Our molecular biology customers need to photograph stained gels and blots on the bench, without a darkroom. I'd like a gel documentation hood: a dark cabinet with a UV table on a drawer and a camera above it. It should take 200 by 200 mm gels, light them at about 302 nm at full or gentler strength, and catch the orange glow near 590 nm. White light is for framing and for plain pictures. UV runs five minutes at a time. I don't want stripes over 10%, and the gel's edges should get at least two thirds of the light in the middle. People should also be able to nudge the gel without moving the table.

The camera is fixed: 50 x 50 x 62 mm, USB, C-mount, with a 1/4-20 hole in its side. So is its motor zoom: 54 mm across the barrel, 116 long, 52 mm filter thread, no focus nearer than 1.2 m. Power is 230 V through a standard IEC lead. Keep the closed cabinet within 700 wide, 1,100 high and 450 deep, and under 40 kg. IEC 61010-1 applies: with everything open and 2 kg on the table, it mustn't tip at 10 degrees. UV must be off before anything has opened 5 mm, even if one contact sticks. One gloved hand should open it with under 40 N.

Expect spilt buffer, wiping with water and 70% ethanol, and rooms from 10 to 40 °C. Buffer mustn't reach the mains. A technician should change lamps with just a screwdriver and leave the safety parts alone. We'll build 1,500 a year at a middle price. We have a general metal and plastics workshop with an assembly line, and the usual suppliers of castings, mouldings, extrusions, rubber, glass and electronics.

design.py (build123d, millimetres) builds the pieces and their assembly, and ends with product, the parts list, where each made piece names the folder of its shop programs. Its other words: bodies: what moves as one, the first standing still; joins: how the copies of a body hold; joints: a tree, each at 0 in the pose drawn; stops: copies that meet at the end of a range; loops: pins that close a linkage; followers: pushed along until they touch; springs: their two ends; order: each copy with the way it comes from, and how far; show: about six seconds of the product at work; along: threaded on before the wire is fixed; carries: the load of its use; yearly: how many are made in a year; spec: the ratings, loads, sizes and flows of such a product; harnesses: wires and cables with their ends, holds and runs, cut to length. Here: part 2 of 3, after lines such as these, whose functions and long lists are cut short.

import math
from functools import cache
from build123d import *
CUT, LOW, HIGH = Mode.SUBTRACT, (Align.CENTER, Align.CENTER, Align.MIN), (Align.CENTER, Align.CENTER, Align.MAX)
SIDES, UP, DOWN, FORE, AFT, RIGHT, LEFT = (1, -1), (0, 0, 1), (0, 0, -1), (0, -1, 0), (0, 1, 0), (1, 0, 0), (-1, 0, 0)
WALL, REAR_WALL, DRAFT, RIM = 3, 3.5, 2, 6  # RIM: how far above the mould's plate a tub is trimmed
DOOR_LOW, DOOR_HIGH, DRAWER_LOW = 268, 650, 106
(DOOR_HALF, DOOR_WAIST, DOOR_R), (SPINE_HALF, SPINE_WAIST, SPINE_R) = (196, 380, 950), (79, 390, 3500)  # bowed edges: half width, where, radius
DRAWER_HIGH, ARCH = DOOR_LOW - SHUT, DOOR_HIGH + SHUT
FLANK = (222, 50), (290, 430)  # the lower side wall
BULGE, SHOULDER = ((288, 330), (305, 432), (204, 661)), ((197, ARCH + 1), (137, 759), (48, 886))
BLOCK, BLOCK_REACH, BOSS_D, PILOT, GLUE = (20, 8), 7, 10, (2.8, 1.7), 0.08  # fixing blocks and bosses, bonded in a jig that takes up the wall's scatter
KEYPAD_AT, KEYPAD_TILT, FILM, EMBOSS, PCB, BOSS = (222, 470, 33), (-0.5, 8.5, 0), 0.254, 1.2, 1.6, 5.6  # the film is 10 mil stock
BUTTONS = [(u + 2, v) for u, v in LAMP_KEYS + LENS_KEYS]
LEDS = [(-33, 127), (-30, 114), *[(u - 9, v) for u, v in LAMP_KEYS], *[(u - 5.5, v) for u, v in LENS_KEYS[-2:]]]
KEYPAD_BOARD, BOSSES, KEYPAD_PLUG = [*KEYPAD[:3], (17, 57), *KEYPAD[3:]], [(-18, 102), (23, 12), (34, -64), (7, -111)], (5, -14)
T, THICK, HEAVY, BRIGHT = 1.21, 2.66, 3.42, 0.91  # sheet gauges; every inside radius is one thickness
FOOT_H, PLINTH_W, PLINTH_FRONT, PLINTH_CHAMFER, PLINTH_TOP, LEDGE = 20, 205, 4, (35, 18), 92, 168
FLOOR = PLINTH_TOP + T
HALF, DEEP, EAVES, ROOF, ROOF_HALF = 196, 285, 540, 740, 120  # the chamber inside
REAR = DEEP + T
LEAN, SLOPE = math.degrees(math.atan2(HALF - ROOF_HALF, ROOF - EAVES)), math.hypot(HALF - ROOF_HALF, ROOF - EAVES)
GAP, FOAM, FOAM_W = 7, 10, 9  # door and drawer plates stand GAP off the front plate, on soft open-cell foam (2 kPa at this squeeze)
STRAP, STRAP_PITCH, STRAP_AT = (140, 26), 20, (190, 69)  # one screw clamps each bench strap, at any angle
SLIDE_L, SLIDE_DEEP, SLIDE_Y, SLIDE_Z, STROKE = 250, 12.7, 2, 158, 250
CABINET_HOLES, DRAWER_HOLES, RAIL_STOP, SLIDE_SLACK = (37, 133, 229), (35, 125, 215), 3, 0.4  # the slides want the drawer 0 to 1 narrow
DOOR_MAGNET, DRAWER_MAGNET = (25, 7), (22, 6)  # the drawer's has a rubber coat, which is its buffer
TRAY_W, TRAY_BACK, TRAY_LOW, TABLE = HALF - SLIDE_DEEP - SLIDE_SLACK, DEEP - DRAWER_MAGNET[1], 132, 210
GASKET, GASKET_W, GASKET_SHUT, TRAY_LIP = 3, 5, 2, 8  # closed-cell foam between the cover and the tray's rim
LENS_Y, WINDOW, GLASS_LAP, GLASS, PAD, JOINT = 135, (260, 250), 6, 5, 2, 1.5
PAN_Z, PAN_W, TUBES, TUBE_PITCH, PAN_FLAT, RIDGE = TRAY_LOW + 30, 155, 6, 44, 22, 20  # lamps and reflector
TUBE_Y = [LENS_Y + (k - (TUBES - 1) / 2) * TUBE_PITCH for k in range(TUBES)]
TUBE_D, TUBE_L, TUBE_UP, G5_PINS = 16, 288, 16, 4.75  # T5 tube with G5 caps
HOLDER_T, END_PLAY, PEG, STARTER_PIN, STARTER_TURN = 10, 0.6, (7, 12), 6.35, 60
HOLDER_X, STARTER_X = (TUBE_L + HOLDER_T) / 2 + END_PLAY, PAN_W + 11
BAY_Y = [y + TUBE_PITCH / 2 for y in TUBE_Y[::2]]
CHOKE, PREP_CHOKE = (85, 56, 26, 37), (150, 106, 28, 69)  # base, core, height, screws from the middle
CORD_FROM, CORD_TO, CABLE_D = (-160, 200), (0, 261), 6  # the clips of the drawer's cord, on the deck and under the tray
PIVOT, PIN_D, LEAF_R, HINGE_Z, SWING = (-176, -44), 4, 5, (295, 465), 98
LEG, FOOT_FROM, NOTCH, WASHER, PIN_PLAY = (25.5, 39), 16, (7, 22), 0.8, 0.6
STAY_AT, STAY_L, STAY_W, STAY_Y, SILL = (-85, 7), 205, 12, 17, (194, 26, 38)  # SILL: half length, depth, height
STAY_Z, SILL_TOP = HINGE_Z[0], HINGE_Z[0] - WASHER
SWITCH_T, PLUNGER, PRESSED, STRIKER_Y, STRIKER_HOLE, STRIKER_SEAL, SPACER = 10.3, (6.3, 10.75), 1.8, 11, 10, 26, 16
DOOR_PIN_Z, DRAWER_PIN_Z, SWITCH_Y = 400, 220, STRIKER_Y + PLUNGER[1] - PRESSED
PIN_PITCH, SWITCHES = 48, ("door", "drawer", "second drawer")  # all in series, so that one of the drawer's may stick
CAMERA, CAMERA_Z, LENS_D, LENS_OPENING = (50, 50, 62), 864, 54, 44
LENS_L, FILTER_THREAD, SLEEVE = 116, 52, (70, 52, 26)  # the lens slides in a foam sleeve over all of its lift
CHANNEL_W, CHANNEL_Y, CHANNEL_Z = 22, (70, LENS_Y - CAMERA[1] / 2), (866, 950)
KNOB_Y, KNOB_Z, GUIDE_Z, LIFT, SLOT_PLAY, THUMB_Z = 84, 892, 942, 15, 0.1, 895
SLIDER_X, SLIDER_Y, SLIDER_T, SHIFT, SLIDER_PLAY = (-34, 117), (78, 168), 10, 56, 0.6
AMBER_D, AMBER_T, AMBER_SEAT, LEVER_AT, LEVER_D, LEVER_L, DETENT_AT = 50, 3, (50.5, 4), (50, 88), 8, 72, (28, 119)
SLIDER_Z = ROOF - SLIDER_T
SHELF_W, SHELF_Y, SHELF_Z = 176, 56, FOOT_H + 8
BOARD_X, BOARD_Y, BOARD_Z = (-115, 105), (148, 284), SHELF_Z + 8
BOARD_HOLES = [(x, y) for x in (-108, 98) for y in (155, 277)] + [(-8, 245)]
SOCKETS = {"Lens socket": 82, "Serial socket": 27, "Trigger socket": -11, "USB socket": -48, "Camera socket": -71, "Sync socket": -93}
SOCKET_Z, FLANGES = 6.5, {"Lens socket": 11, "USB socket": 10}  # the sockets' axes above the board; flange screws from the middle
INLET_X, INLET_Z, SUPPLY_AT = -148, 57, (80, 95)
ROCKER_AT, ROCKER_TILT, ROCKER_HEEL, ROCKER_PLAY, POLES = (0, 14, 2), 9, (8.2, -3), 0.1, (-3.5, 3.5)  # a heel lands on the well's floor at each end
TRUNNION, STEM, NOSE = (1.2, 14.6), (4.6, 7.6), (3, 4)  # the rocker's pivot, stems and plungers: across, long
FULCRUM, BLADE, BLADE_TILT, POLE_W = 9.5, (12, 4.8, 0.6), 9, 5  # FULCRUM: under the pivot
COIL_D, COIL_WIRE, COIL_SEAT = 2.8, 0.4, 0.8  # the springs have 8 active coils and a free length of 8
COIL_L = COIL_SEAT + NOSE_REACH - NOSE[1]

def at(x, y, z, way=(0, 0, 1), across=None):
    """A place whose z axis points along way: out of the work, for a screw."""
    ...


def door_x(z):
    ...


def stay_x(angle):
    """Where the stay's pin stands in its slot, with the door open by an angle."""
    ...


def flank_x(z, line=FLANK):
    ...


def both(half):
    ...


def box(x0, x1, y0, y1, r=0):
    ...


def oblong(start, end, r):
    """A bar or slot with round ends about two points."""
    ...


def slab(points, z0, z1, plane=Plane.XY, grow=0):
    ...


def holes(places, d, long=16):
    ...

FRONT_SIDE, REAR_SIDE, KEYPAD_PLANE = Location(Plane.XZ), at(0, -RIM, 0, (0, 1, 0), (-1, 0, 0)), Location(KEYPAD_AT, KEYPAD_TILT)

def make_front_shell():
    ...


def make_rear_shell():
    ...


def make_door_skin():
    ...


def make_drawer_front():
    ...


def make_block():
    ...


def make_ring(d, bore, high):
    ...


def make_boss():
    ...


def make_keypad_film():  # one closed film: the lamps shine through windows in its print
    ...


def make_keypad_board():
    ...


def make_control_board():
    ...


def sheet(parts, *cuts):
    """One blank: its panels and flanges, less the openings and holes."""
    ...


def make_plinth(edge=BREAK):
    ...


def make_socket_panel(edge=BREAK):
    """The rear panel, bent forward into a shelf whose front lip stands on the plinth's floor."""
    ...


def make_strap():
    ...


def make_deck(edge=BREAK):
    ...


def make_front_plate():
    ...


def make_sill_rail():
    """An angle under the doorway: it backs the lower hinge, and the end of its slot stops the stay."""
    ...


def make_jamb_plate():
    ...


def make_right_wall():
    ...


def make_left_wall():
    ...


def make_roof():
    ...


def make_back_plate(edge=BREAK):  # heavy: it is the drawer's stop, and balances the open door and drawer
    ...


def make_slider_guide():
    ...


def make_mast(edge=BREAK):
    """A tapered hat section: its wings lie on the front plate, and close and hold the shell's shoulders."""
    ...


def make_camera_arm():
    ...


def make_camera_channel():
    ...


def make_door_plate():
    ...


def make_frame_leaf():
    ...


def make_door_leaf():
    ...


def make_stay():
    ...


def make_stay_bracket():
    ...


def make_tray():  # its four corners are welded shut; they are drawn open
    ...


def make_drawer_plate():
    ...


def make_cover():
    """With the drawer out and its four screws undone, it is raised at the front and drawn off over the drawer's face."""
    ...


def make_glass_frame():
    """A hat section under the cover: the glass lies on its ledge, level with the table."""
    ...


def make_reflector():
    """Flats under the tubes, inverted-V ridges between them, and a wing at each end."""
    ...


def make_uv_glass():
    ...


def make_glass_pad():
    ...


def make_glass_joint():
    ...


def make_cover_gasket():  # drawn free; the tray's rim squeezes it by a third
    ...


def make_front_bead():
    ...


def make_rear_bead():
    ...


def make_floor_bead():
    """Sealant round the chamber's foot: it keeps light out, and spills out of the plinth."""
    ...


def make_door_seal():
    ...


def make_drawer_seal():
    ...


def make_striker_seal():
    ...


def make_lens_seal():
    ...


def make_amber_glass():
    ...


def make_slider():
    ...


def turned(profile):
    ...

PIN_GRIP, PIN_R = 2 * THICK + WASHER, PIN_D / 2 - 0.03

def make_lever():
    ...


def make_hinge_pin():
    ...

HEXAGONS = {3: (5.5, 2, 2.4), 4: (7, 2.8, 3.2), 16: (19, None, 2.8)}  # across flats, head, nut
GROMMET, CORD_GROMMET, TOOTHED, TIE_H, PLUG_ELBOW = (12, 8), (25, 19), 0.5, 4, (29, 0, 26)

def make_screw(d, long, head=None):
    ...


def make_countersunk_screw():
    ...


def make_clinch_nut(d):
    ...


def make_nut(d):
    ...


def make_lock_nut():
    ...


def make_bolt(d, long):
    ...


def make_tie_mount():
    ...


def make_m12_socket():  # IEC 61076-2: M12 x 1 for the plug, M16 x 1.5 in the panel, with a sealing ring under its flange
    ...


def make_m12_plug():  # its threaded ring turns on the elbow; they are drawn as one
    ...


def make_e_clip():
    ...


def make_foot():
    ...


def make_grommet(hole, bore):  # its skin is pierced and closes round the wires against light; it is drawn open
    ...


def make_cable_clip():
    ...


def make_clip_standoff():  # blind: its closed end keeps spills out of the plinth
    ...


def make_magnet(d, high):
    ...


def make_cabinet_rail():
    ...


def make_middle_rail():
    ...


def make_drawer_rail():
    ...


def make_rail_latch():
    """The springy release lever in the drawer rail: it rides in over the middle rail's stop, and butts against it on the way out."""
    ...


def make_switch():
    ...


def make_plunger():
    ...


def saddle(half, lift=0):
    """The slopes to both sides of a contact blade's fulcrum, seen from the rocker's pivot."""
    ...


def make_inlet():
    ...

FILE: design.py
def make_rocker():
    with BuildPart() as rocker:
        add(slab([(0, 1.8, 0), *both([(8.8, 3.2, 0), (*ROCKER_HEEL, 0)])], -6.3, 6.3, Plane.XZ))
        Cylinder(TRUNNION[0] / 2, TRUNNION[1], rotation=(90, 0, 0))
        with Locations(*[(0, y, -STEM[1]) for y in POLES]):
            Cylinder(STEM[0] / 2, STEM[1], align=LOW)
            Cylinder((NOSE[0] + ROCKER_PLAY) / 2, STEM[1] + COIL_SEAT, align=LOW, mode=CUT)
    return rocker.part


def make_rocker_plunger():
    r = NOSE[0] / 2
    with BuildPart() as plunger:
        Cylinder(r, NOSE[1] - r, align=HIGH)
        with Locations((0, 0, r - NOSE[1])):
            Sphere(r)
    return plunger.part


def make_contact_blade():  # it tips as the plunger crosses its fulcrum; each half is drawn as it lies under the plunger
    half, thick = BLADE[0] / 2, BLADE[2] / math.cos(math.radians(BLADE_TILT))
    return slab(saddle(half) + saddle(half, thick)[::-1], -BLADE[1] / 2, BLADE[1] / 2, Plane.XZ)


def make_supply():
    with BuildPart() as supply:
        add([slab(box(-39, 25, -25.5, 25.5), 0, 28), slab(box(-39, 39, -25.5, 25.5), 0, 1.5), slab(box(25, 37, -23.3, 16.4), 0, 15)])
        add([slab(box(25, 37, y - 0.75, y + 0.75), 15, 23) for y in (-22.5 + 7.62 * k for k in range(6))] + [slab(box(25, 39, -23.3, 16.4), 23, 24.2)])
        add(holes([Pos(x, 0) for x in (-27.5, 27.5)], 3, 4), mode=CUT)
        with Locations((-7, 0, 28)):
            with GridLocations(8, 8, 6, 4):
                Cylinder(2.5, 2, mode=CUT)
    return supply.part


def socket(wide, deep, high, *nose):
    """A right-angle board socket: its body on the board, and its nose as (diameter, bore, length) steps through the panel."""
    return sheet([slab(box(-wide / 2, wide / 2, -deep, 0), 0, high), *[at(0, 0, SOCKET_Z, AFT) * make_ring(*step) for step in nose]])


def make_serial_socket():
    shell = both([(18, SOCKET_Z - 4.2, 2.5), (19.6, SOCKET_Z + 4.2, 2.5)])
    posts = [at(x, 0, SOCKET_Z, AFT) * make_ring(5, 2.5, 8) for x in (-23.5, 23.5)]
    return sheet([socket(53, 12, 12.5), slab(shell, -9, 0, Plane.XZ), *posts], slab(shell, -9, -3, Plane.XZ, -0.6))


def flange(name):
    """A socket's two tapped ears, behind the panel."""
    ears = [(s * FLANGES[name], SOCKET_Z) for s in SIDES]
    return sheet(slab(oblong(*ears, 4), BOARD_Y[1] - REAR, 0, Plane.XZ), holes([at(x, 0, z, AFT) for x, z in ears], 3))


def make_usb_socket():
    return sheet([socket(12, 13, 12), slab(box(-6, 6, 0.5, 12), -3.5, 0, Plane.XZ), flange("USB socket")], slab(box(-4.2, 4.2, 2.6, 10.4, 1), -3.5, 5, Plane.XZ))


def make_lens_socket():
    return sheet([at(0, 0, SOCKET_Z, AFT) * turned([(5, -10), (5, 0), (6, 0), (6, 4)]), flange("Lens socket")], holes([at(0, 4, SOCKET_Z, AFT)], 9.5, 7))


def peg(t):
    """The barbed foot that snaps through a sheet t thick."""
    w = PEG[1] / 2
    return slab(both([(w, 0, 0), (w, -t - 0.05, 0), (w + 0.6, -t - 0.05, 0), (w - 0.4, -t - 4, 0)]), -PEG[0] / 2, PEG[0] / 2, Plane.YZ)


def make_lamp_holder():  # G5: the pins drop down the slot and turn a quarter in the rotor
    body = [(-9, 0, 0), (9, 0, 0), (9, TUBE_UP, 0), (0, TUBE_UP + 9), (-9, TUBE_UP, 0)]
    face = -HOLDER_T / 2
    return sheet([slab(body, face, -face, Plane.YZ), peg(BRIGHT)], holes([at(face, 0, TUBE_UP, RIGHT)], G5_PINS + 2.4, 15), slab(box(face, face + 7.5, -1.4, 1.4), TUBE_UP, 30))


def make_tube():
    with BuildPart() as tube:
        Cylinder(TUBE_D / 2, TUBE_L)
        with Locations((0, G5_PINS / 2), (0, -G5_PINS / 2)):
            Cylinder(1.2, TUBE_L + 14)
    return tube.part


def make_starter_holder():  # the starter's pins, 12.7 apart, drop into keyholes and turn
    with BuildPart() as holder:
        add([slab(box(-10.5, 10.5, -15, 15, 3), 0, 14), peg(T)])
        add(Pos(0, 0, 9) * make_ring(18, 7.4, 3.4), mode=CUT)
        with BuildSketch(Plane.XY.offset(14)):
            for angle in (0, 180):
                SlotArc(Edge.make_circle(STARTER_PIN, start_angle=angle, end_angle=angle + STARTER_TURN), 3)
            with PolarLocations(STARTER_PIN, 2, STARTER_TURN):
                Circle(2.6)
        extrude(amount=-2, mode=CUT)
    return holder.part


def make_starter():
    return sheet([turned([(10.5, 14), (10.5, 47), (9, 49)]), *[Pos(s * STARTER_PIN, 0) * turned([(2.4, 10), (2.4, 12.4), (1.45, 12.4), (1.45, 14)]) for s in SIDES]])


def make_terminal_block():
    return sheet([slab(box(-11, 11, -9, 9, 1), 0, 14), peg(T)])


def make_choke(base, core, high, screws):
    return sheet([slab(box(-base / 2, base / 2, -20.5, 20.5, 3), 0, 1), slab(box(-core / 2, core / 2, -20.5, 20.5, 2), 0, high)], holes([Pos(s * screws, 0) for s in SIDES], 4.5))


def make_cut_out():
    tabs = [slab(box(-3.15, 3.15, y - 0.4, y + 0.4), 11, 20) for y in (-5, 5)]
    return sheet([turned([(8.5, 0), (8.5, 1.5), (7.5, 1.5), (7.5, 11)]), slab(oblong(*CUT_OUT_HOLES, 4), 0, 0.6), *tabs], holes([Pos(p) for p in CUT_OUT_HOLES], 3.4))


def make_white_lamp():
    return sheet([slab(box(-105, 105, -10, 10, 3), 0, 2), slab(both([(10, 0, 0), (10, 12, 6)]), -90, 90, Plane.YZ)], holes([Pos(x, 0) for x in (-98, 98)], 4.5),
                 slab(box(-3, 3, 6.2, 10.8), 85.5, 90, Plane.YZ))  # JST PH socket


def make_camera():  # C-mount below, 17.526 from the sensor; 1/4-20 UNC in its foot
    w, d, h = CAMERA
    return sheet([make_ring(36, 0, 8), slab(box(-w / 2, w / 2, -d / 2, d / 2, 4), 8, h)], make_ring(25.4, 0, 17.526), holes([at(0, -d / 2, THUMB_Z - CAMERA_Z, AFT)], 6.35),
                 Pos(CAMERA_USB) * slab(box(-4.2, 4.2, -3.9, 3.9, 1), 0, 9, Plane.XZ))  # USB-B socket


def make_lens():  # C-mount; filter thread M52 x 0.75
    barrel = turned([(LENS_D / 2, -LENS_L), (LENS_D / 2, -24), (17, -24), (17, 0), (12.7, 0), (12.7, 4)])
    return sheet([barrel, slab(box(-31, 31, -31, 35, 8), 26 - LENS_L, -27)], holes([Pos(0, 0, -LENS_L)], FILTER_THREAD, 8))


def make_close_up_lens():  # it brings the zoom's focus in to between 430 and 670
    return sheet(turned([(LENS_D / 2, -5), (LENS_D / 2, 0), (FILTER_THREAD / 2, 0), (FILTER_THREAD / 2, 2.5)]), holes([Pos(0, 0, -5)], FILTER_THREAD - 4, 2))


def make_knob():
    with BuildPart() as knob:
        with BuildSketch(Plane.XY.offset(5)) as star:
            Circle(16)
            with PolarLocations(18, 7):
                Circle(4.8, mode=CUT)
            fillet(star.vertices(), 1.9)
        extrude(amount=10)
        add(turned([(3, -12), (3, 0), (6, 0), (6, 5)]))
    return knob.part


def make_thumb_screw():  # its neck brings the head out of the channel
    return turned([(3.175, -9), (3.175, 0), (5, 0), (5, 42), (11, 42), (11, 48)])


def make_detent():
    return sheet(turned([(1.7, -9), (2, -8.7), (2, -0.3), (1.7, 0)]), holes([Pos(0, 0, -2.85)], 2.6, 5.4), holes([Pos()], 2.47, 1), slab(box(-3, 3, -0.3, 0.3), -9, -8.3))


def make_ball():
    with BuildPart() as ball:
        with Locations((0, 0, -0.45)):
            Sphere(1.25)
    return ball.part


def make_key_switch():
    return sheet([slab(box(-3, 3, -3, 3), 0, 3.5), *[slab(box(-4.5, 4.5, y - 0.35, y + 0.35), 0, 0.3) for y in (-2.25, 2.25)]], holes([Pos(0, 0, 3.5)], 3.7, 2.6))


def make_key_button():
    return turned([(1.75, 2.7), (1.75, 9.35), (1.6, 9.5)])


def make_led():
    return turned([(1.9, 0), (1.9, BOSS - 1), (1.5, BOSS - 1), (1.5, BOSS + WALL - 0.9), (0.8, BOSS + WALL - 0.4)])


# ================= Where each copy stands
FOOT_SEAT, CLIP_SCREW, CLIP_LEGS, CLIP_POST, KEYPAD_WAY = 5.6, 11, 2.6, 22, (218, 254, 440, 482)
LEAF_STUDS = [at(PIVOT[0] + (FOOT_FROM + LEG[1]) / 2, -THICK, z, AFT) for z in (-15, -28)]
SWITCH_HOLES, INLET_TABS = [(-11.1, 5.15), (11.1, -5.15)], [(-4, 17.5), (4, 17.5), (0, -11.5)]
CUT_OUT_HOLES, CAMERA_USB = [(-12, 0), (12, 0)], (0, CAMERA[1] / 2, 46)
KEYPAD_PLACE = FRONT_SIDE * KEYPAD_PLANE


def on(places, *spots, flip=False):
    return [p * Location(spot, (180 * flip, 0, 0)) for p in places for spot in spots]


def behind(places, grip):
    return on(places, (0, 0, -grip), flip=True)


def blocks(frame, high, *seats, wall=WALL):
    """Blocks on both sides of a cover, each at a point of a straight wall that runs anticlockwise at an angle."""
    reach = wall + high * math.tan(math.radians(DRAFT)) + BLOCK_REACH
    return [frame * Location((s * x, y, high), (0, 0, 90 + s * (angle - 180))) * Pos(-reach, 0) for x, y, angle in seats for s in SIDES]


def on_wall(z, line):
    return flank_x(z, line), z, math.degrees(math.atan2(line[1][1] - line[0][1], line[1][0] - line[0][0]))


def on_arc(share, points):
    arc = Edge.make_three_point_arc(*points)
    return (arc @ share).X - GLUE, (arc @ share).Y, (arc % share).get_angle(Vector(RIGHT))


P = PLACES = {name: [Pos()] for name in ("Plinth", "Socket panel", "Deck", "Front plate", "Right wall", "Left wall", "Roof", "Back plate", "Slider guide", "Mast", "Camera arm",
                                         "Camera channel", "Door plate", "Tray", "Drawer plate", "Cover", "Reflector", "UV glass", "Glass frame", "Glass pad", "Glass joint",
                                         "Sill rail", "Jamb plate", "Stay", "Stay bracket", "Front bead", "Rear bead", "Floor bead")}
P |= {name: [FRONT_SIDE] for name in ("Front shell", "Door skin", "Drawer front", "Door seal", "Drawer seal")} | {"Rear shell": [REAR_SIDE], "Keypad film": [KEYPAD_PLACE]}
# plinth
P["Foot"] = [Pos(s * 170, y, FOOT_H) for s in SIDES for y in (19, 260)]
P["Foot screw"] = behind(P["Foot"], FOOT_SEAT)
P["Strap screw"] = [at(s * STRAP_AT[0], STRAP_AT[1], FOOT_H - T, DOWN, (s, 0, 0)) for s in SIDES]
P["Strap"] = [p * Rot(0, 0, turn) * Pos(-hole, 0) for p, turn, hole in zip(P["Strap screw"], (25, 0), (70, 10))]
P["Supply"], P["Prep choke"] = [at(*SUPPLY_AT, SHELF_Z + T, UP, LEFT)], [Pos(-92, 80, SHELF_Z + T)]
P["Supply screw"] = on(P["Supply"], (-27.5, 0, -T), (27.5, 0, -T), flip=True)
P["Control board"] = [Pos(0, 0, BOARD_Z)]
P["Board standoff"] = [Pos(x, y, SHELF_Z) for x, y in BOARD_HOLES]
P["Board screw"] = [Pos(x, y, BOARD_Z + PCB) for x, y in BOARD_HOLES]
P |= {name: [Pos(x, BOARD_Y[1], BOARD_Z + PCB)] for name, x in SOCKETS.items()}
P["Flange screw"] = [P[name][0] * at(s * x, REAR + T - BOARD_Y[1], SOCKET_Z, AFT) for name, x in FLANGES.items() for s in SIDES]
P["Panel screw"] = [at(s * 190, REAR + T, z, AFT) for s in SIDES for z in (40, 82)]
P["Inlet"] = [at(INLET_X, REAR + T, INLET_Z, AFT, LEFT)]
P["Rocker"] = [P["Inlet"][0] * Location(ROCKER_AT, (0, -ROCKER_TILT, 0))]
P["Rocker plunger"] = P["Rocker spring"] = on(P["Rocker"], *[(0, y, COIL_SEAT - COIL_L) for y in POLES])
P["Contact blade"] = on(on(P["Inlet"], ROCKER_AT), *[(0, y, 0) for y in POLES])
P["Inlet screw"] = on(P["Inlet"], (-20, 0, 3), (20, 0, 3))
P["Earth stud"], P["Tray stud"] = [at(-PLINTH_W, 240, 60, RIGHT, FORE)], [Pos(20, 90, TRAY_LOW)]
P["Panel stud"], P["Deck stud"] = [at(-163, y, SHELF_Z, UP, AFT) for y in (195, 120)], [at(-135, 215, FLOOR, DOWN, FORE)]
P["Earth washer"] = on(P["Earth stud"] + P["Tray stud"] + P["Panel stud"] + P["Deck stud"], (0, 0, T))
P["Earth nut"] = on(P["Earth washer"], (0, 0, TOOTHED + 0.8))  # on a ring terminal
P["Deck washer"] = [Pos(s * (LEDGE + 9), y, FLOOR + T) for s in SIDES for y in (40, 250)]  # their teeth earth the chamber
P["Deck screw"] = on(P["Deck washer"], (0, 0, TOOTHED))
P["Lamp socket"], P["Cabin socket"] = [at(-95, 250, PLINTH_TOP, UP, LEFT)], [Pos(125, DEEP - 20, PLINTH_TOP)]  # sealed
P["Socket nut"] = on(P["Lamp socket"] + P["Cabin socket"], (0, 0, T))
P["Lamp plug"], P["Cabin plug"] = on(P["Lamp socket"], (0, 0, 1.5)), on(P["Cabin socket"], (0, 0, 1.5))
P["Grommet"], P["Cord grommet"] = [at(HALF, 70, 460, LEFT)], [Pos(CORD_TO[0] + 34, CORD_TO[1] - 4, TRAY_LOW + T)]
P["Cable clip"] = [Pos(*CORD_FROM, PLINTH_TOP + CLIP_POST), at(*CORD_TO, TRAY_LOW, DOWN, FORE)]
P["Clip screw"], P["Clip standoff"] = on(P["Cable clip"], (CLIP_SCREW, 0, CLIP_LEGS)), on(P["Cable clip"][:1], (CLIP_SCREW, 0, -CLIP_POST))
P["Shelf mount"] = [at(-132, 160, SHELF_Z + T, UP, FORE), Pos(-60, 118, SHELF_Z + T)]
# chamber
P["Cabinet rail"] = P["Middle rail"] = P["Drawer rail"] = P["Rail latch"] = [at(s * HALF, SLIDE_Y, SLIDE_Z, (-s, 0, 0), FORE) for s in SIDES]
P["Cabinet screw"] = on(P["Cabinet rail"], *[(-x, 0, 1.2) for x in CABINET_HOLES])
P["Rail screw"] = on(P["Drawer rail"], *[(-x, 0, SLIDE_DEEP - 1.2) for x in DRAWER_HOLES], flip=True)
P["Door magnet"], P["Drawer magnet"] = [at(173, 0, HINGE_Z[1] + 14, FORE)], [at(150, DEEP, TRAY_LOW + 16, FORE)]
P["Switch"] = [at(x, SWITCH_Y, z - PLUNGER[0], RIGHT, UP) for x, z in ((HALF + T - SPACER - SWITCH_T, DOOR_PIN_Z), (HALF + SPACER, DRAWER_PIN_Z))]  # inside and outside the wall
P["Switch"] += [p * Location((2 * PLUNGER[0] - PIN_PITCH, 0, SWITCH_T), (0, 180, 0)) for p in P["Switch"][1:]]  # the drawer's second one stands below, upside down
P["Plunger"], STRIKER_WAYS = on(P["Switch"], (0, -PRESSED, 0)), [at(*(p * Pos(PLUNGER[0], SWITCH_Y, SWITCH_T / 2)).position, FORE, RIGHT) for p in P["Switch"]]
P["Switch screw"] = on(P["Switch"][::2], *[(*p, 0) for p in SWITCH_HOLES], flip=True) + on(P["Switch"][1:2], *[(*p, SWITCH_T) for p in SWITCH_HOLES])
P["Switch standoff"], P["Striker seal"] = on(P["Switch screw"], (0, 0, -SWITCH_T - SPACER)), STRIKER_WAYS[:1]
P["Striker"] = on(STRIKER_WAYS, (-0.7, 0, HEXAGONS[3][1] - STRIKER_Y), flip=True)  # off centre for the door's arc
P["Striker lock"] = on(P["Striker"], (0, 0, HEXAGONS[3][1] - STRIKER_Y - GAP))
P["Wall mount"] = [*[at(HALF, DEEP - 20, z, LEFT, UP) for z in (240, 385, 510)], at(HALF, 150, 440, LEFT, FORE), at(HALF + T, 50, 330, RIGHT, DOWN)]
P["Back mount"] = [at(s * 130, DEEP, 570, FORE, LEFT) for s in SIDES]
P["Door nut"], P["Drawer nut"] = behind(P["Striker lock"][:1], T), behind(P["Striker lock"][1:], T)
P["White lamp"] = [at(s * (HALF - 45 * math.sin(lean)), LENS_Y, EAVES + 45 * math.cos(lean), (-s * math.cos(lean), 0, -math.sin(lean)), AFT) for s in SIDES for lean in [math.radians(LEAN)]]
P["Lamp screw"] = on(P["White lamp"], (-98, 0, 2), (98, 0, 2))
P["Slider"], P["Amber glass"] = [Pos(0, 0, SLIDER_Z)], [Pos(0, LENS_Y, ROOF - AMBER_SEAT[1])]
P["Lever"], P["Lens seal"] = [Pos(*LEVER_AT, ROOF)], [Pos(0, LENS_Y, ROOF + T)]
P["Ball"] = [at(*DETENT_AT, SLIDER_Z + 0.4 - SLIDER_PLAY, DOWN)]
P["Detent"] = on(P["Ball"], (0, 0, 0.2))  # screwed out until its ball still presses in the seat, and holds the slider up against the roof
P["Guide screw"] = [at(x, y, ROOF - T, DOWN) for x in (-75, 90) for y in (SLIDER_Y[0] - 11, SLIDER_Y[1] + 11)]
# tower
P["Mast screw"] = [at(s * 68, T, z, AFT) for s in SIDES for z in (672, 702)]
P["Camera"] = P["Lens"] = [Pos(0, LENS_Y, CAMERA_Z)]  # the camera and its lens stand at the channel's back
P["Close-up lens"], P["Camera washer"] = on(P["Lens"], (0, 0, -LENS_L)), [at(0, CHANNEL_Y[1] - T, THUMB_Z, FORE)]
P["Thumb screw"] = on(P["Camera washer"], (0, 0, 1.6))
P["Knob"], P["Guide stud"] = [at(CHANNEL_W, KNOB_Y, KNOB_Z, RIGHT)], [at(CHANNEL_W - T - THICK, KNOB_Y, GUIDE_Z, RIGHT)]
# covers and keypad
P["Shell screw"] = [at(s * x, -WALL, z, FORE) for s in SIDES for x, z in ((238, 240), (166, 570))]
P["Rear block"] = blocks(REAR_SIDE, RIM + T, on_wall(290, FLANK), on_wall(580, BULGE[1:]), wall=REAR_WALL)
P["Door block"] = blocks(FRONT_SIDE, GAP + T, (110, DOOR_HIGH, 180), *[(door_x(z + 40) - GLUE, z + 40, 90 + math.degrees(math.asin((z + 40 - DOOR_WAIST) / DOOR_R))) for z in HINGE_Z])
P["Drawer block"] = blocks(FRONT_SIDE, GAP + T, (110, DRAWER_HIGH, 180), on_wall(150, FLANK))
P["Tower block"] = blocks(FRONT_SIDE, T, on_arc(0.53, SHOULDER))
P |= {name + " screw": behind(P[name + " block"], T) for name in ("Rear", "Door", "Drawer", "Tower")}
P["Boss"] = on([KEYPAD_PLACE], *[(*p, -WALL - BOSS) for p in BOSSES])
P["Keypad board"], P["Keypad screw"] = on([KEYPAD_PLACE], (0, 0, -WALL - BOSS - PCB)), behind(P["Boss"], PCB)
P["Key switch"] = P["Key button"] = on(P["Keypad board"], *[(*p, PCB) for p in BUTTONS])
P["LED"] = on(P["Keypad board"], *[(*p, PCB) for p in LEDS])
# door
P["Frame leaf"] = P["Door leaf"] = [Pos(0, 0, z) for z in HINGE_Z]
P["Hinge pin"] = on(P["Frame leaf"], (*PIVOT, 0))
P["Hinge stud"] = [leaf * stud for leaf in P["Frame leaf"] for stud in LEAF_STUDS]
P["Hinge washer"], P["Hinge nut"] = on(P["Hinge stud"], (0, 0, 2 * THICK + T)), on(P["Hinge stud"], (0, 0, 2 * THICK + T + WASHER))
P["Stay stud"], P["Stay pin"] = [Pos(*STAY_AT, STAY_Z)], [at(stay_x(0), STAY_Y, SILL_TOP - THICK, UP, FORE)]
P["Stay nut"] = on(P["Stay stud"], (0, 0, PIN_GRIP + 0.3))  # left free of the bracket; its insert locks it
P["Pivot washer"] = on(P["Hinge pin"] + P["Stay stud"] + P["Stay pin"], (0, 0, THICK))
P["Pin clip"] = on(P["Hinge pin"] + P["Stay pin"], (0, 0, -PIN_PLAY - 0.65))
# drawer
P["Reflector standoff"] = [Pos(s * 100, y, TRAY_LOW) for s in SIDES for y in TUBE_Y[::TUBES - 1]]
P["Reflector screw"] = on(P["Reflector standoff"], (0, 0, PAN_Z + BRIGHT - TRAY_LOW))
P["Lamp holder"] = [at(s * HOLDER_X, y, PAN_Z + BRIGHT, UP, (s, 0, 0)) for y in TUBE_Y for s in SIDES]
P["UV tube"] = [at(0, y, PAN_Z + BRIGHT + TUBE_UP, RIGHT, UP) for y in TUBE_Y]
P["Starter holder"] = P["Starter"] = [Pos(SIDES[k % 2] * STARTER_X, y, TRAY_LOW + T) for k, y in enumerate(TUBE_Y)]
P["Choke"], P["Terminal block"] = [at(x, 195, TRAY_LOW + T, UP, FORE) for x in (-66, -22, 22)], [Pos(68, 185, TRAY_LOW + T)]
P["Choke screw"], P["Prep screw"] = [on(P[name], *[(s * size[3], 0, 1) for s in SIDES]) for name, size in (("Choke", CHOKE), ("Prep choke", PREP_CHOKE))]
P["Cut-out"], P["Cover gasket"] = [Pos(-30, 90, TRAY_LOW + T)], [Pos(0, 0, TABLE - T - GASKET)]
P["Cut-out screw"] = on(P["Cut-out"], *[(*p, 0.6) for p in CUT_OUT_HOLES])
P["Tray mount"] = [Pos(s * x, y, TRAY_LOW + T) for x, y in [(70, LENS_Y), *[(120, y) for y in BAY_Y]] for s in SIDES]
P["Cover washer"] = [at(s * (TRAY_W + 0.3 + T), y, TABLE - 12, (s, 0, 0)) for s in SIDES for y in (45, 215)]  # their teeth earth the cover
P["Cover screw"] = on(P["Cover washer"], (0, 0, TOOTHED))
# self-clinching nuts, behind the sheets that the screws go into
P["Foot nut"], P["Inlet nut"] = behind(P["Foot screw"], FOOT_SEAT + T), behind(P["Inlet screw"], 3 + T)
P["Plinth nut"] = behind(P["Strap screw"] + P["Panel screw"], 2 * T) + behind(P["Deck washer"], 3 * T)
P["Shelf nut"], P["Roof nut"], P["Mast nut"] = behind(P["Prep screw"], 1 + T), behind(P["Guide screw"], 2 * T), behind(P["Mast screw"], 2 * T)
P["Front nut"], P["Back nut"] = behind(P["Shell screw"], WALL + T) + behind(P["Door magnet"], T), behind(P["Drawer magnet"], HEAVY)
P["Cut-out nut"], P["Knob nut"] = behind(P["Cut-out screw"], 0.6 + T), behind(P["Knob"], T + THICK)
P["Wall nut"] = behind(P["Cabinet screw"], 1.2 + T) + behind(P["Lamp screw"], 2 + T)
P["Tray nut"] = behind(P["Rail screw"], 1.2 + SLIDE_SLACK + T) + behind(P["Cover washer"], 0.3 + 2 * T) + behind(P["Choke screw"], 1 + T) + behind(P["Clip screw"][1:], CLIP_LEGS + T)
PRESSED_IN = {  # the piece that each is pressed into, and its hole
    "Foot nut": ("Plinth", 8.7), "Plinth nut": ("Plinth", 5.4), "Earth stud": ("Plinth", 4), "Board standoff": ("Socket panel", 4.2), "Inlet nut": ("Socket panel", 4.2),
    "Shelf nut": ("Socket panel", 5.4), "Shelf mount": ("Socket panel", 5.4), "Panel stud": ("Socket panel", 4), "Clip standoff": ("Deck", 7.1), "Deck stud": ("Deck", 4),
    "Front nut": ("Front plate", 5.4), "Wall nut": ("Wall", 5.4), "Switch standoff": ("Right wall", 4.2), "Wall mount": ("Right wall", 5.4), "Roof nut": ("Roof", 5.4),
    "Back nut": ("Back plate", 5.4), "Back mount": ("Back plate", 5.4), "Mast nut": ("Mast", 5.4), "Knob nut": ("Camera arm", 8.7), "Guide stud": ("Camera arm", 6),
    "Door nut": ("Door plate", 4.2), "Stay stud": ("Stay", 4), "Drawer nut": ("Drawer plate", 4.2),
    "Tray nut": ("Tray", 5.4), "Cut-out nut": ("Tray", 4.2), "Tray mount": ("Tray", 5.4), "Reflector standoff": ("Tray", 7.1), "Tray stud": ("Tray", 4)}


def put(name, part):
    return [place * part for place in PLACES[name]]


if __name__ == "__main__":
    assembly = Compound(children=[
        *put("Front shell", make_front_shell()),  # Front shell
        *put("Rear shell", make_rear_shell()),  # Rear shell
        *put("Door skin", make_door_skin()),  # Door skin
        *put("Drawer front", make_drawer_front()),  # Drawer front
        *put("Rear block", make_block()),  # Rear block
        *put("Door block", make_block()),  # Door block
        *put("Drawer block", make_block()),  # Drawer block
        *put("Tower block", make_block()),  # Tower block
        *put("Boss", make_boss()),  # Boss
        *put("Keypad film", make_keypad_film()),  # Keypad film
        *put("Keypad board", make_keypad_board()),  # Keypad board
        *put("Control board", make_control_board()),  # Control board
        *put("Plinth", make_plinth()),  # Plinth
        *put("Socket panel", make_socket_panel()),  # Socket panel
        *put("Strap", make_strap()),  # Strap
        *put("Deck", make_deck()),  # Deck
        *put("Front plate", make_front_plate()),  # Front plate
        *put("Right wall", make_right_wall()),  # Right wall
        *put("Left wall", make_left_wall()),  # Left wall
        *put("Roof", make_roof()),  # Roof
        *put("Back plate", make_back_plate()),  # Back plate
        *put("Slider guide", make_slider_guide()),  # Slider guide
        *put("Mast", make_mast()),  # Mast
        *put("Camera arm", make_camera_arm()),  # Camera arm
        *put("Camera channel", make_camera_channel()),  # Camera channel
        *put("Door plate", make_door_plate()),  # Door plate
        *put("Frame leaf", make_frame_leaf()),  # Frame leaf
        *put("Door leaf", make_door_leaf()),  # Door leaf
        *put("Hinge pin", make_hinge_pin()),  # Hinge pin
        *put("Sill rail", make_sill_rail()),  # Sill rail
        *put("Jamb plate", make_jamb_plate()),  # Jamb plate
        *put("Stay", make_stay()),  # Stay
        *put("Stay bracket", make_stay_bracket()),  # Stay bracket
        *put("Stay pin", make_hinge_pin()),  # Stay pin
        *put("Tray", make_tray()),  # Tray
        *put("Drawer plate", make_drawer_plate()),  # Drawer plate
        *put("Cover", make_cover()),  # Cover
        *put("Reflector", make_reflector()),  # Reflector
        *put("UV glass", make_uv_glass()),  # UV glass
        *put("Glass frame", make_glass_frame()),  # Glass frame
        *put("Glass pad", make_glass_pad()),  # Glass pad
        *put("Glass joint", make_glass_joint()),  # Glass joint
        *put("Cover gasket", make_cover_gasket()),  # Cover gasket
        *put("Front bead", make_front_bead()),  # Front bead
        *put("Rear bead", make_rear_bead()),  # Rear bead
        *put("Floor bead", make_floor_bead()),  # Floor bead
        *put("Striker seal", make_striker_seal()),  # Striker seal
        *put("Door seal", make_door_seal()),  # Door seal
        *put("Drawer seal", make_drawer_seal()),  # Drawer seal
        *put("Lens seal", make_lens_seal()),  # Lens seal
        *put("Amber glass", make_amber_glass()),  # Amber glass
        *put("Slider", make_slider()),  # Slider
        *put("Lever", make_lever()),  # Lever
        *put("Foot", make_foot()),  # Foot
        *put("Grommet", make_grommet(*GROMMET)),  # Grommet
        *put("Cord grommet", make_grommet(*CORD_GROMMET)),  # Cord grommet
        *put("Lamp socket", make_m12_socket()),  # Lamp socket
        *put("Cabin socket", make_m12_socket()),  # Cabin socket
        *put("Lamp plug", make_m12_plug()),  # Lamp plug
        *put("Cabin plug", make_m12_plug()),  # Cabin plug
        *put("Shelf mount", make_tie_mount()),  # Shelf mount
        *put("Wall mount", make_tie_mount()),  # Wall mount
        *put("Back mount", make_tie_mount()),  # Back mount
        *put("Tray mount", make_tie_mount()),  # Tray mount
        *put("Cable clip", make_cable_clip()),  # Cable clip
        *put("Door magnet", make_magnet(*DOOR_MAGNET)),  # Door magnet
        *put("Drawer magnet", make_magnet(*DRAWER_MAGNET)),  # Drawer magnet
        *put("Cabinet rail", make_cabinet_rail()),  # Cabinet rail
        *put("Middle rail", make_middle_rail()),  # Middle rail
        *put("Drawer rail", make_drawer_rail()),  # Drawer rail
        *put("Rail latch", make_rail_latch()),  # Rail latch
        *put("Switch", make_switch()),  # Switch
        *put("Plunger", make_plunger()),  # Plunger
        *put("Inlet", make_inlet()),  # Inlet
        *put("Rocker", make_rocker()),  # Rocker
        *put("Rocker plunger", make_rocker_plunger()),  # Rocker plunger
        *put("Rocker spring", make_ring(COIL_D, COIL_D - 2 * COIL_WIRE, COIL_L)),  # Rocker spring
        *put("Contact blade", make_contact_blade()),  # Contact blade
        *put("Supply", make_supply()),  # Supply
        *put("Serial socket", make_serial_socket()),  # Serial socket
        *put("USB socket", make_usb_socket()),  # USB socket
        *put("Lamp holder", make_lamp_holder()),  # Lamp holder
        *put("Starter holder", make_starter_holder()),  # Starter holder
        *put("Starter", make_starter()),  # Starter
        *put("Terminal block", make_terminal_block()),  # Terminal block
        *put("Choke", make_choke(*CHOKE)),  # Choke
        *put("Prep choke", make_choke(*PREP_CHOKE)),  # Prep choke
        *put("Cut-out", make_cut_out()),  # Cut-out
        *put("White lamp", make_white_lamp()),  # White lamp
        *put("Camera", make_camera()),  # Camera
        *put("Lens", make_lens()),  # Lens
        *put("Close-up lens", make_close_up_lens()),  # Close-up lens
        *put("Knob", make_knob()),  # Knob
        *put("Thumb screw", make_thumb_screw()),  # Thumb screw
        *put("Detent", make_detent()),  # Detent
        *put("Ball", make_ball()),  # Ball
        *put("Key switch", make_key_switch()),  # Key switch
        *put("Key button", make_key_button()),  # Key button
        *put("LED", make_led()),  # LED
        *put("UV tube", make_tube()),  # UV tube
        *put("Lens socket", make_lens_socket()),  # Lens socket
        *put("Camera socket", socket(12, 14, 13, (12, 5.8, 7))),  # Camera socket
        *put("Trigger socket", socket(15, 14, 13, (12.5, 8, 7), (9.6, 8, 20))),  # Trigger socket
        *put("Sync socket", socket(15, 14, 13, (12.5, 8, 7), (9.6, 8, 20))),  # Sync socket

        *put("Strap screw", make_screw(4, 6)),  # Strap screw
        *put("Panel screw", make_screw(4, 6)),  # Panel screw
        *put("Deck screw", make_bolt(4, 8)),  # Deck screw
        *put("Clip screw", make_screw(4, 6)),  # Clip screw
        *put("Lamp screw", make_screw(4, 6)),  # Lamp screw
        *put("Guide screw", make_screw(4, 6)),  # Guide screw
        *put("Mast screw", make_screw(4, 6)),  # Mast screw
        *put("Reflector screw", make_screw(4, 6)),  # Reflector screw
        *put("Choke screw", make_screw(4, 6)),  # Choke screw
        *put("Prep screw", make_screw(4, 6)),  # Prep screw
        *put("Cover screw", make_screw(4, 6)),  # Cover screw
        *put("Shell screw", make_screw(4, 8)),  # Shell screw
        *put("Striker", make_bolt(3, 25)),  # Striker
        *put("Foot screw", make_screw(6, 12)),  # Foot screw
        *put("Supply screw", make_screw(3, 3)),  # Supply screw
        *put("Board screw", make_screw(3, 6)),  # Board screw
        *put("Flange screw", make_screw(3, 6)),  # Flange screw
        *put("Cut-out screw", make_screw(3, 4)),  # Cut-out screw
        *put("Switch screw", make_screw(3, 16)),  # Switch screw
        *put("Inlet screw", make_countersunk_screw()),  # Inlet screw
        *put("Cabinet screw", make_screw(4, 5, (8, 1.5))),  # Cabinet screw
        *put("Rail screw", make_screw(4, 5, (8, 1.5))),  # Rail screw
        *put("Keypad screw", make_screw(2.2, 6.5)),  # Keypad screw
        *put("Rear screw", make_screw(3.5, 9.5)),  # Rear screw
        *put("Door screw", make_screw(3.5, 9.5)),  # Door screw
        *put("Drawer screw", make_screw(3.5, 9.5)),  # Drawer screw
        *put("Tower screw", make_screw(3.5, 9.5)),  # Tower screw
        *put("Foot nut", make_clinch_nut(6)),  # Foot nut
        *put("Knob nut", make_clinch_nut(6)),  # Knob nut
        *put("Inlet nut", make_clinch_nut(3)),  # Inlet nut
        *put("Cut-out nut", make_clinch_nut(3)),  # Cut-out nut
        *put("Plinth nut", make_clinch_nut(4)),  # Plinth nut
        *put("Shelf nut", make_clinch_nut(4)),  # Shelf nut
        *put("Mast nut", make_clinch_nut(4)),  # Mast nut
        *put("Front nut", make_clinch_nut(4)),  # Front nut
        *put("Wall nut", make_clinch_nut(4)),  # Wall nut
        *put("Roof nut", make_clinch_nut(4)),  # Roof nut
        *put("Back nut", make_clinch_nut(4)),  # Back nut
        *put("Door nut", make_clinch_nut(3)),  # Door nut
        *put("Drawer nut", make_clinch_nut(3)),  # Drawer nut
        *put("Tray nut", make_clinch_nut(4)),  # Tray nut
        *put("Board standoff", make_ring(4.2, 3, BOARD_Z - SHELF_Z)),  # Board standoff
        *put("Switch standoff", make_ring(4.2, 3, SPACER)),  # Switch standoff
        *put("Clip standoff", make_clip_standoff()),  # Clip standoff
        *put("Reflector standoff", make_ring(7.1, 4, PAN_Z - TRAY_LOW)),  # Reflector standoff
        *put("Earth stud", make_ring(4, 0, 12)),  # Earth stud
        *put("Tray stud", make_ring(4, 0, 12)),  # Tray stud
        *put("Panel stud", make_ring(4, 0, 12)),  # Panel stud
        *put("Deck stud", make_ring(4, 0, 12)),  # Deck stud
        *put("Stay stud", make_ring(4, 0, 12)),  # Stay stud
        *put("Hinge stud", make_ring(4, 0, 15)),  # Hinge stud
        *put("Guide stud", make_ring(6, 0, 8)),  # Guide stud
        *put("Earth washer", make_ring(8, 4.3, TOOTHED)),  # Earth washer
        *put("Deck washer", make_ring(8, 4.3, TOOTHED)),  # Deck washer
        *put("Cover washer", make_ring(8, 4.3, TOOTHED)),  # Cover washer
        *put("Striker lock", make_nut(3)),  # Striker lock
        *put("Socket nut", make_nut(16)),  # Socket nut
        *put("Hinge nut", make_lock_nut()),  # Hinge nut
        *put("Stay nut", make_lock_nut()),  # Stay nut
        *put("Earth nut", make_nut(4)),  # Earth nut
        *put("Hinge washer", make_ring(9, 4.3, WASHER)),  # Hinge washer
        *put("Pivot washer", make_ring(9, 4.3, WASHER)),  # Pivot washer
        *put("Pin clip", make_e_clip()),  # Pin clip
        *put("Camera washer", make_ring(12, 6.4, 1.6)),  # Camera washer
    ])


# ================= The product
WHITE, PAINT, BLACK = "#d8dacd plastic", "#d8dacd paint", "black paint"


def every(*names):
    return [f"{name}-{k + 1}" for name in names for k in range(len(PLACES[name]))]


def place(copy):
    name, number = copy.rsplit("-", 1)
    return PLACES[name][int(number) - 1]


def spot(copy, *local):
    return [round(v, 2) for v in (place(copy) * Pos(*local)).position]


def way(copy, *local):
    return [round(v, 4) + 0 for v in (place(copy) * Pos(*local)).position - place(copy).position]


def made(names, material, finish, folder=None, **more):
    return {name: {"folder": folder or name.lower().replace(" ", "_"), "material": material, "finish": finish, **more} for name in names.split(", ")}


def bought(names, what, material=None, finish=None, grams=None, **more):
    return {name: {"bought": what, **({"material": material, "finish": finish, "grams": grams} if material else {}), **more} for name in names.split(", ")}


def thread(male, d, pitch, start, end):
    return {"male": male, "d": d, "pitch": pitch, "from": list(start), "to": list(end)}


def fit(*names, out=UP, travel=20):
    """Steps that bring copies in along an axis of their own; those that come the same way share a step."""
    ways = {}
    for copy in (c for name in names for c in (every(name) if name in PLACES else [name])):
        ways.setdefault(tuple(way(copy, *out)), []).append(copy)
    return [{"put": copies, "from": list(w), "travel": travel} for w, copies in ways.items()]


def reach(names, back, middle, out):
    """Steps for copies inside a box: in through an opening to its middle, across, and home along their own axis."""
    copies = [c for name in names for c in (every(name) if name in PLACES else [name])]
    return [{"put": [c], "path": [[back * v for v in way(c, *UP)], [round(m - v, 2) for m, v in zip(middle, spot(c, 0, 0, back))], out]} for c in copies]


def through_drawerway(name):
    return reach([name], 10, (0, 100, SLIDE_Z), [0, -200, 0])


def from_below(*names):
    return reach(names, 20, (0, LENS_Y, 400), [0, 0, -400])


def group(name, steps, **how):
    return [{"group": name, "steps": steps}, {"put": ["@" + name], **how}]


def host(copy):
    where = PRESSED_IN[copy.rsplit("-", 1)[0]][0]
    return ("Right wall" if place(copy).position.X > 0 else "Left wall") + "-1" if where == "Wall" else where + "-1"


def clinched(name):
    """A sheet, and then what is pressed into it."""
    mine = [c for c in every(*PRESSED_IN) if host(c) == name + "-1"]
    nuts = [c for c in mine if "nut" in c or "mount" in c]
    return [{"put": [name + "-1"]}, *(reach(nuts, 4, (0, 100, 60), [0, 0, 60]) if name == "Plinth" else fit(*nuts, travel=4)), *fit(*[c for c in mine if c not in nuts], out=DOWN, travel=32)]


def comes(direction, travel):
    return {"from": list(direction), "travel": travel}


def step(*names, **how):
    return {"put": [c for name in names for c in (every(name) if name in PLACES else [name])], **how}


def pairs(first, second, kind):
    others = every(second)
    return [[c, others[k % len(others)], kind] for k, c in enumerate(every(first))]


SLIDE = "ball-bearing drawer slide 45 x 250, full extension, with end stops and release lever, 45 kg"
V3, TACT, DETENT = "snap-action microswitch V3, plunger, 5 A 250 V, tabs 4.8", "tactile switch 6 x 6 x 9.5, surface mount, 1.6 N", "ball plunger M4 x 9, slot, steel, 4 to 9 N"
IEC = "IEC appliance inlet with switch and fuse, C14, 10 A, screwed, two-pole rocker 5 N"  # its 5 x 20 fuse is T 2 A
M12_SOCKET, M12_PLUG = [thread(True, 16, 1.5, (0, 0, 0), (0, 0, 10)), thread(False, 12, 1, (0, 0, 1), (0, 0, 10))], [thread(True, 12, 1, (0, 0, 0), (0, 0, 8.5))]
EARS = {name: [thread(False, 3, 0.5, (s * x, 0, SOCKET_Z), (s * x, REAR - BOARD_Y[1], SOCKET_Z)) for s in SIDES] for name, x in FLANGES.items()}
pieces = (
    made("Front shell, Rear shell, Door skin, Drawer front", "ABS V0", WHITE) | made("Rear block, Door block, Drawer block, Tower block", "ABS V0", WHITE, "block") | made("Boss", "ABS V0", WHITE)
    | made("Keypad film", "PET", "#c2c3bb plastic", flexible=True) | made("Keypad board, Control board", "FR4", "green plastic")
    | made("Plinth, Strap, Mast, Camera arm, Camera channel", "steel DC01", PAINT)
    | made("Socket panel, Deck, Front plate, Right wall, Left wall, Roof, Back plate, Slider guide, Door plate, Door leaf, Tray, Drawer plate", "steel DC01", BLACK)
    | made("Sill rail, Jamb plate, Stay, Stay bracket", "steel DC01", BLACK) | made("Frame leaf", "steel DC01", "zinc steel") | made("Cover, Glass frame", "stainless steel 304", BLACK)
    | made("Hinge pin, Stay pin", "stainless steel 303", "stainless steel", "hinge_pin") | made("Reflector", "aluminium 5052-H32", "aluminium")
    | made("Amber glass", "amber glass", "amber glass") | made("Glass pad", "rubber EPDM", "black rubber") | made("Glass joint, Front bead, Rear bead, Floor bead", "silicone", "black rubber")
    | made("Door seal, Drawer seal, Striker seal, Lens seal, Cover gasket", "foam", "black foam")
    | made("Slider", "aluminium 6061-T6", "black anodised aluminium", threads=[thread(False, 5, 0.8, (*LEVER_AT, 0), (*LEVER_AT, SLIDER_T))])
    | made("Lever", "aluminium 6061-T6", "black anodised aluminium", threads=[thread(True, 5, 0.8, (0, 0, -9), (0, 0, -1.5))])
    | bought("UV glass", "optical UV band-pass filter U-325C (passes 250 to 390 nm, blocks visible light), 272 x 262 x 5", "glass", "#0d0818 plastic", 930)  # opaque to the eye
    | bought("Cabinet rail", SLIDE, "zinc steel", "blackened steel", 134) | bought("Middle rail", SLIDE, "zinc steel", "blackened steel", 126) | bought("Drawer rail", SLIDE, "zinc steel", "blackened steel", 102)
    | bought("Rail latch", SLIDE, "pom", "black plastic", 0.6, flexible=True)
    | bought("Switch", V3, "pbt", "black plastic", 6.1) | bought("Plunger", V3, "pbt", "red plastic", 0.1)
    | bought("Key switch", TACT, "pa6", "black plastic", 0.25) | bought("Key button", TACT, "pom", "grey plastic", 0.1)
    | bought("LED", "LED 3 mm yellow 10 mA on a spacer", "epoxy", "yellow plastic", 0.2)
    | bought("Detent", DETENT, "mild steel", "blackened steel", 0.67, threads=[thread(True, 4, 0.7, (0, 0, -9), (0, 0, 0))]) | bought("Ball", DETENT, "hardened steel", "hardened steel", 0.06)
    | bought("Inlet", IEC, "pa6", "black plastic", 28) | bought("Rocker", IEC, "pc", "black plastic", 1.5)
    | bought("Rocker plunger", IEC, "pom", "white plastic", 0.035) | bought("Rocker spring", IEC, "spring steel", "spring steel", 0.075) | bought("Contact blade", IEC, "brass", "brass", 0.3)
    | bought("Supply", "enclosed power supply 12 V 25 W, 2.1 A, 78 x 51 x 28", "aluminium", "aluminium", 170, threads=[thread(False, 3, 0.5, (x, 0, 0), (x, 0, 2)) for x in (-27.5, 27.5)])
    | bought("Foot", "rubber foot 38 x 20, screw hole M6, 36 kg", "rubber", "black rubber", 22)
    | bought("Grommet", "rubber grommet, blind, easy-fit, for a 12 mm hole, 12 x 8, 1.5 mm panel", "rubber", "black rubber", 1, flexible=True)
    | bought("Cord grommet", "rubber grommet, blind, easy-fit, for a 25 mm hole, 25 x 19, 1.5 mm panel", "rubber", "black rubber", 3, flexible=True)
    | bought("Shelf mount, Wall mount, Back mount, Tray mount", "self-clinching cable tie mount, for ties to 3.6", "zinc steel", "zinc steel", 1.3)
    | bought("Lamp socket", "circular connector M12 S, 2 pins and earth, panel, rear mount, 630 V, 12 A, IP67", "brass, nickel plated", "nickel", 20, threads=M12_SOCKET)
    | bought("Cabin socket", "circular connector M12 A, 8 pins, panel, rear mount, 30 V, 2 A, IP67", "brass, nickel plated", "nickel", 20, threads=M12_SOCKET)
    | bought("Lamp plug", "circular cable plug M12 S, 2 pins and earth, angled, 630 V, 12 A, IP67", "pa66", "black plastic", 23, threads=M12_PLUG)
    | bought("Cabin plug", "circular cable plug M12 A, 8 pins, angled, 30 V, 2 A, IP67", "pa66", "black plastic", 23, threads=M12_PLUG)
    | bought("Socket nut", "hex lock nut M16x1.5, 19 across flats, 2.8 high", "brass, nickel plated", "nickel", 2.8, threads=[thread(False, 16, 1.5, (0, 0, 0), (0, 0, 2.8))])
    | bought("Cable clip", "nylon P-clip 6 mm, 10 wide, M4, black", "pa6", "black plastic", 0.65, flexible=True)
    | bought("Door magnet", "ferrite pot magnet 25 x 7 with M4 stud, 40 N", "ferrite magnet in a steel pot", "zinc steel", 19, threads=[thread(True, 4, 0.7, (0, 0, 0), (0, 0, -6))])
    | bought("Drawer magnet", "rubber-coated neodymium pot magnet 22 x 6 with M4 stud, 45 N", "neodymium magnet in a steel pot", "black plastic", 11, threads=[thread(True, 4, 0.7, (0, 0, 0), (0, 0, -6))])
    | bought("UV tube", "UV-B fluorescent lamp T5 G5 8 W 302 nm", "glass", "#b9a8ff plastic", 28) | bought("Lamp holder", "G5 twist-lock socket, snap-in, push-wire, 250 V 2 A", "pc", "white plastic", 5)
    | bought("Starter", "glow starter 4 to 22 W, series", "pc", "white plastic", 6) | bought("Starter holder", "starter socket, twist-lock, snap-in, push-wire, 250 V 2 A", "pc", "white plastic", 7)
    | bought("Choke", "magnetic ballast 230 V for 2 x 8 W, loss 4 W", "steel", "white paint", 320)
    | bought("Prep choke", "magnetic ballast 230 V for 36 W, 0.43 A, loss 3 W at half current", "steel", "white paint", 550)
    | bought("Cut-out", "thermal cut-out, half-inch snap disc, opens at 55 C, 250 V 10 A", "phenolic", "black plastic", 6)
    | bought("Terminal block", "push-wire terminal block, 3 poles, snap-in, 450 V 16 A", "pa6", "white plastic", 6)
    | bought("White lamp", "LED lamp bar 12 V 3 W, white, with JST PH socket", "aluminium", "white plastic", 45)
    | bought("Camera", "CCD camera, C-mount, USB, 12 V 3 W", "aluminium", "black paint", 250, threads=[thread(False, 25.4, 0.794, (0, 0, 0), (0, 0, 6)), thread(False, 6.35, 1.27, (0, -25, THUMB_Z - CAMERA_Z), (0, -17, THUMB_Z - CAMERA_Z))])
    | bought("Lens", "motor zoom lens 8.5 to 51 mm f/1.2, C-mount, 12 V 1.5 W, with lead", "aluminium", "black paint", 420,
             threads=[thread(True, 25.4, 0.794, (0, 0, 0), (0, 0, 4)), thread(False, FILTER_THREAD, 0.75, (0, 0, -LENS_L), (0, 0, 4 - LENS_L))])
    | bought("Close-up lens", "close-up lens +1.5 dioptre, M52 x 0.75", "aluminium", "black paint", 25, threads=[thread(True, FILTER_THREAD, 0.75, (0, 0, 0), (0, 0, 2.5))])
    | bought("Knob", "low star knob 32, M6x12 stud", "pa6, glass-filled", "black plastic", 15, threads=[thread(True, 6, 1, (0, 0, 0), (0, 0, -12))])
    | bought("Thumb screw", "knurled thumb screw 1/4-20 x 9, long neck", "stainless steel 303", "stainless steel", 46, threads=[thread(True, 6.35, 1.27, (0, 0, 0), (0, 0, -9))])
    | bought("Lens socket", "push-pull 6 panel socket with flange, solder cups", "brass", "nickel", 8, threads=EARS["Lens socket"])
    | bought("Serial socket", "D-sub 25 board socket", "pbt", "nickel", 12) | bought("USB socket", "USB-B board socket with panel flange", "brass", "nickel", 5, threads=EARS["USB socket"])
    | bought("Trigger socket, Sync socket", "BNC board socket", "brass", "nickel", 10) | bought("Camera socket", "DC barrel board socket 5.5 x 2.1", "pbt", "black plastic", 3)
    | bought("Strap screw, Panel screw, Clip screw, Lamp screw, Guide screw, Mast screw, Reflector screw, Choke screw, Prep screw, Cover screw", "ISO7045 M4x6")
    | bought("Shell screw", "ISO7045 M4x8") | bought("Deck screw", "ISO4017 M4x8") | bought("Striker", "ISO4017 M3x25") | bought("Foot screw", "ISO7045 M6x12") | bought("Supply screw", "ISO7045 M3x3")
    | bought("Board screw, Flange screw", "ISO7045 M3x6") | bought("Cut-out screw", "ISO7045 M3x4") | bought("Switch screw", "ISO7045 M3x16") | bought("Inlet screw", "ISO10642 M3x8")
    | bought("Cabinet screw, Rail screw", "low-head screw M4x5, cross recess", "zinc steel", "zinc steel", 1, threads=[thread(True, 4, 0.7, (0, 0, 0), (0, 0, -5))])
    | bought("Rear screw, Door screw, Drawer screw, Tower screw", "TAPPING 3.5x9.5") | bought("Keypad screw", "TAPPING 2.2x6.5")
    | bought("Plinth nut, Shelf nut, Front nut, Wall nut, Roof nut, Back nut, Mast nut, Tray nut", "CLINCH M4") | bought("Foot nut, Knob nut", "CLINCH M6") | bought("Inlet nut, Door nut, Drawer nut, Cut-out nut", "CLINCH M3")
    | bought("Board standoff", "STANDOFF M3x8") | bought("Switch standoff", "STANDOFF M3x16") | bought("Clip standoff", "self-clinching blind standoff M4 x 22, closed at the sheet", "zinc steel", "zinc steel", 5.9, threads=[thread(False, 4, 0.7, (0, 0, CLIP_POST - 10), (0, 0, CLIP_POST))]) | bought("Reflector standoff", "STANDOFF M4x30")
    | bought("Earth stud, Tray stud, Panel stud, Deck stud, Stay stud", "STUD M4x12") | bought("Hinge stud", "STUD M4x15") | bought("Guide stud", "STUD M6x8") | bought("Earth nut", "ISO4032 M4")
    | bought("Earth washer, Deck washer, Cover washer", "toothed lock washer DIN 6798 A, M4", "spring steel", "zinc steel", 0.1) | bought("Hinge nut, Stay nut", "ISO10511 M4")
    | bought("Striker lock", "ISO4032 M3") | bought("Hinge washer", "ISO7089 M4") | bought("Pivot washer", "NYLON M4") | bought("Pin clip", "DIN6799 3.2") | bought("Camera washer", "ISO7089 M6"))
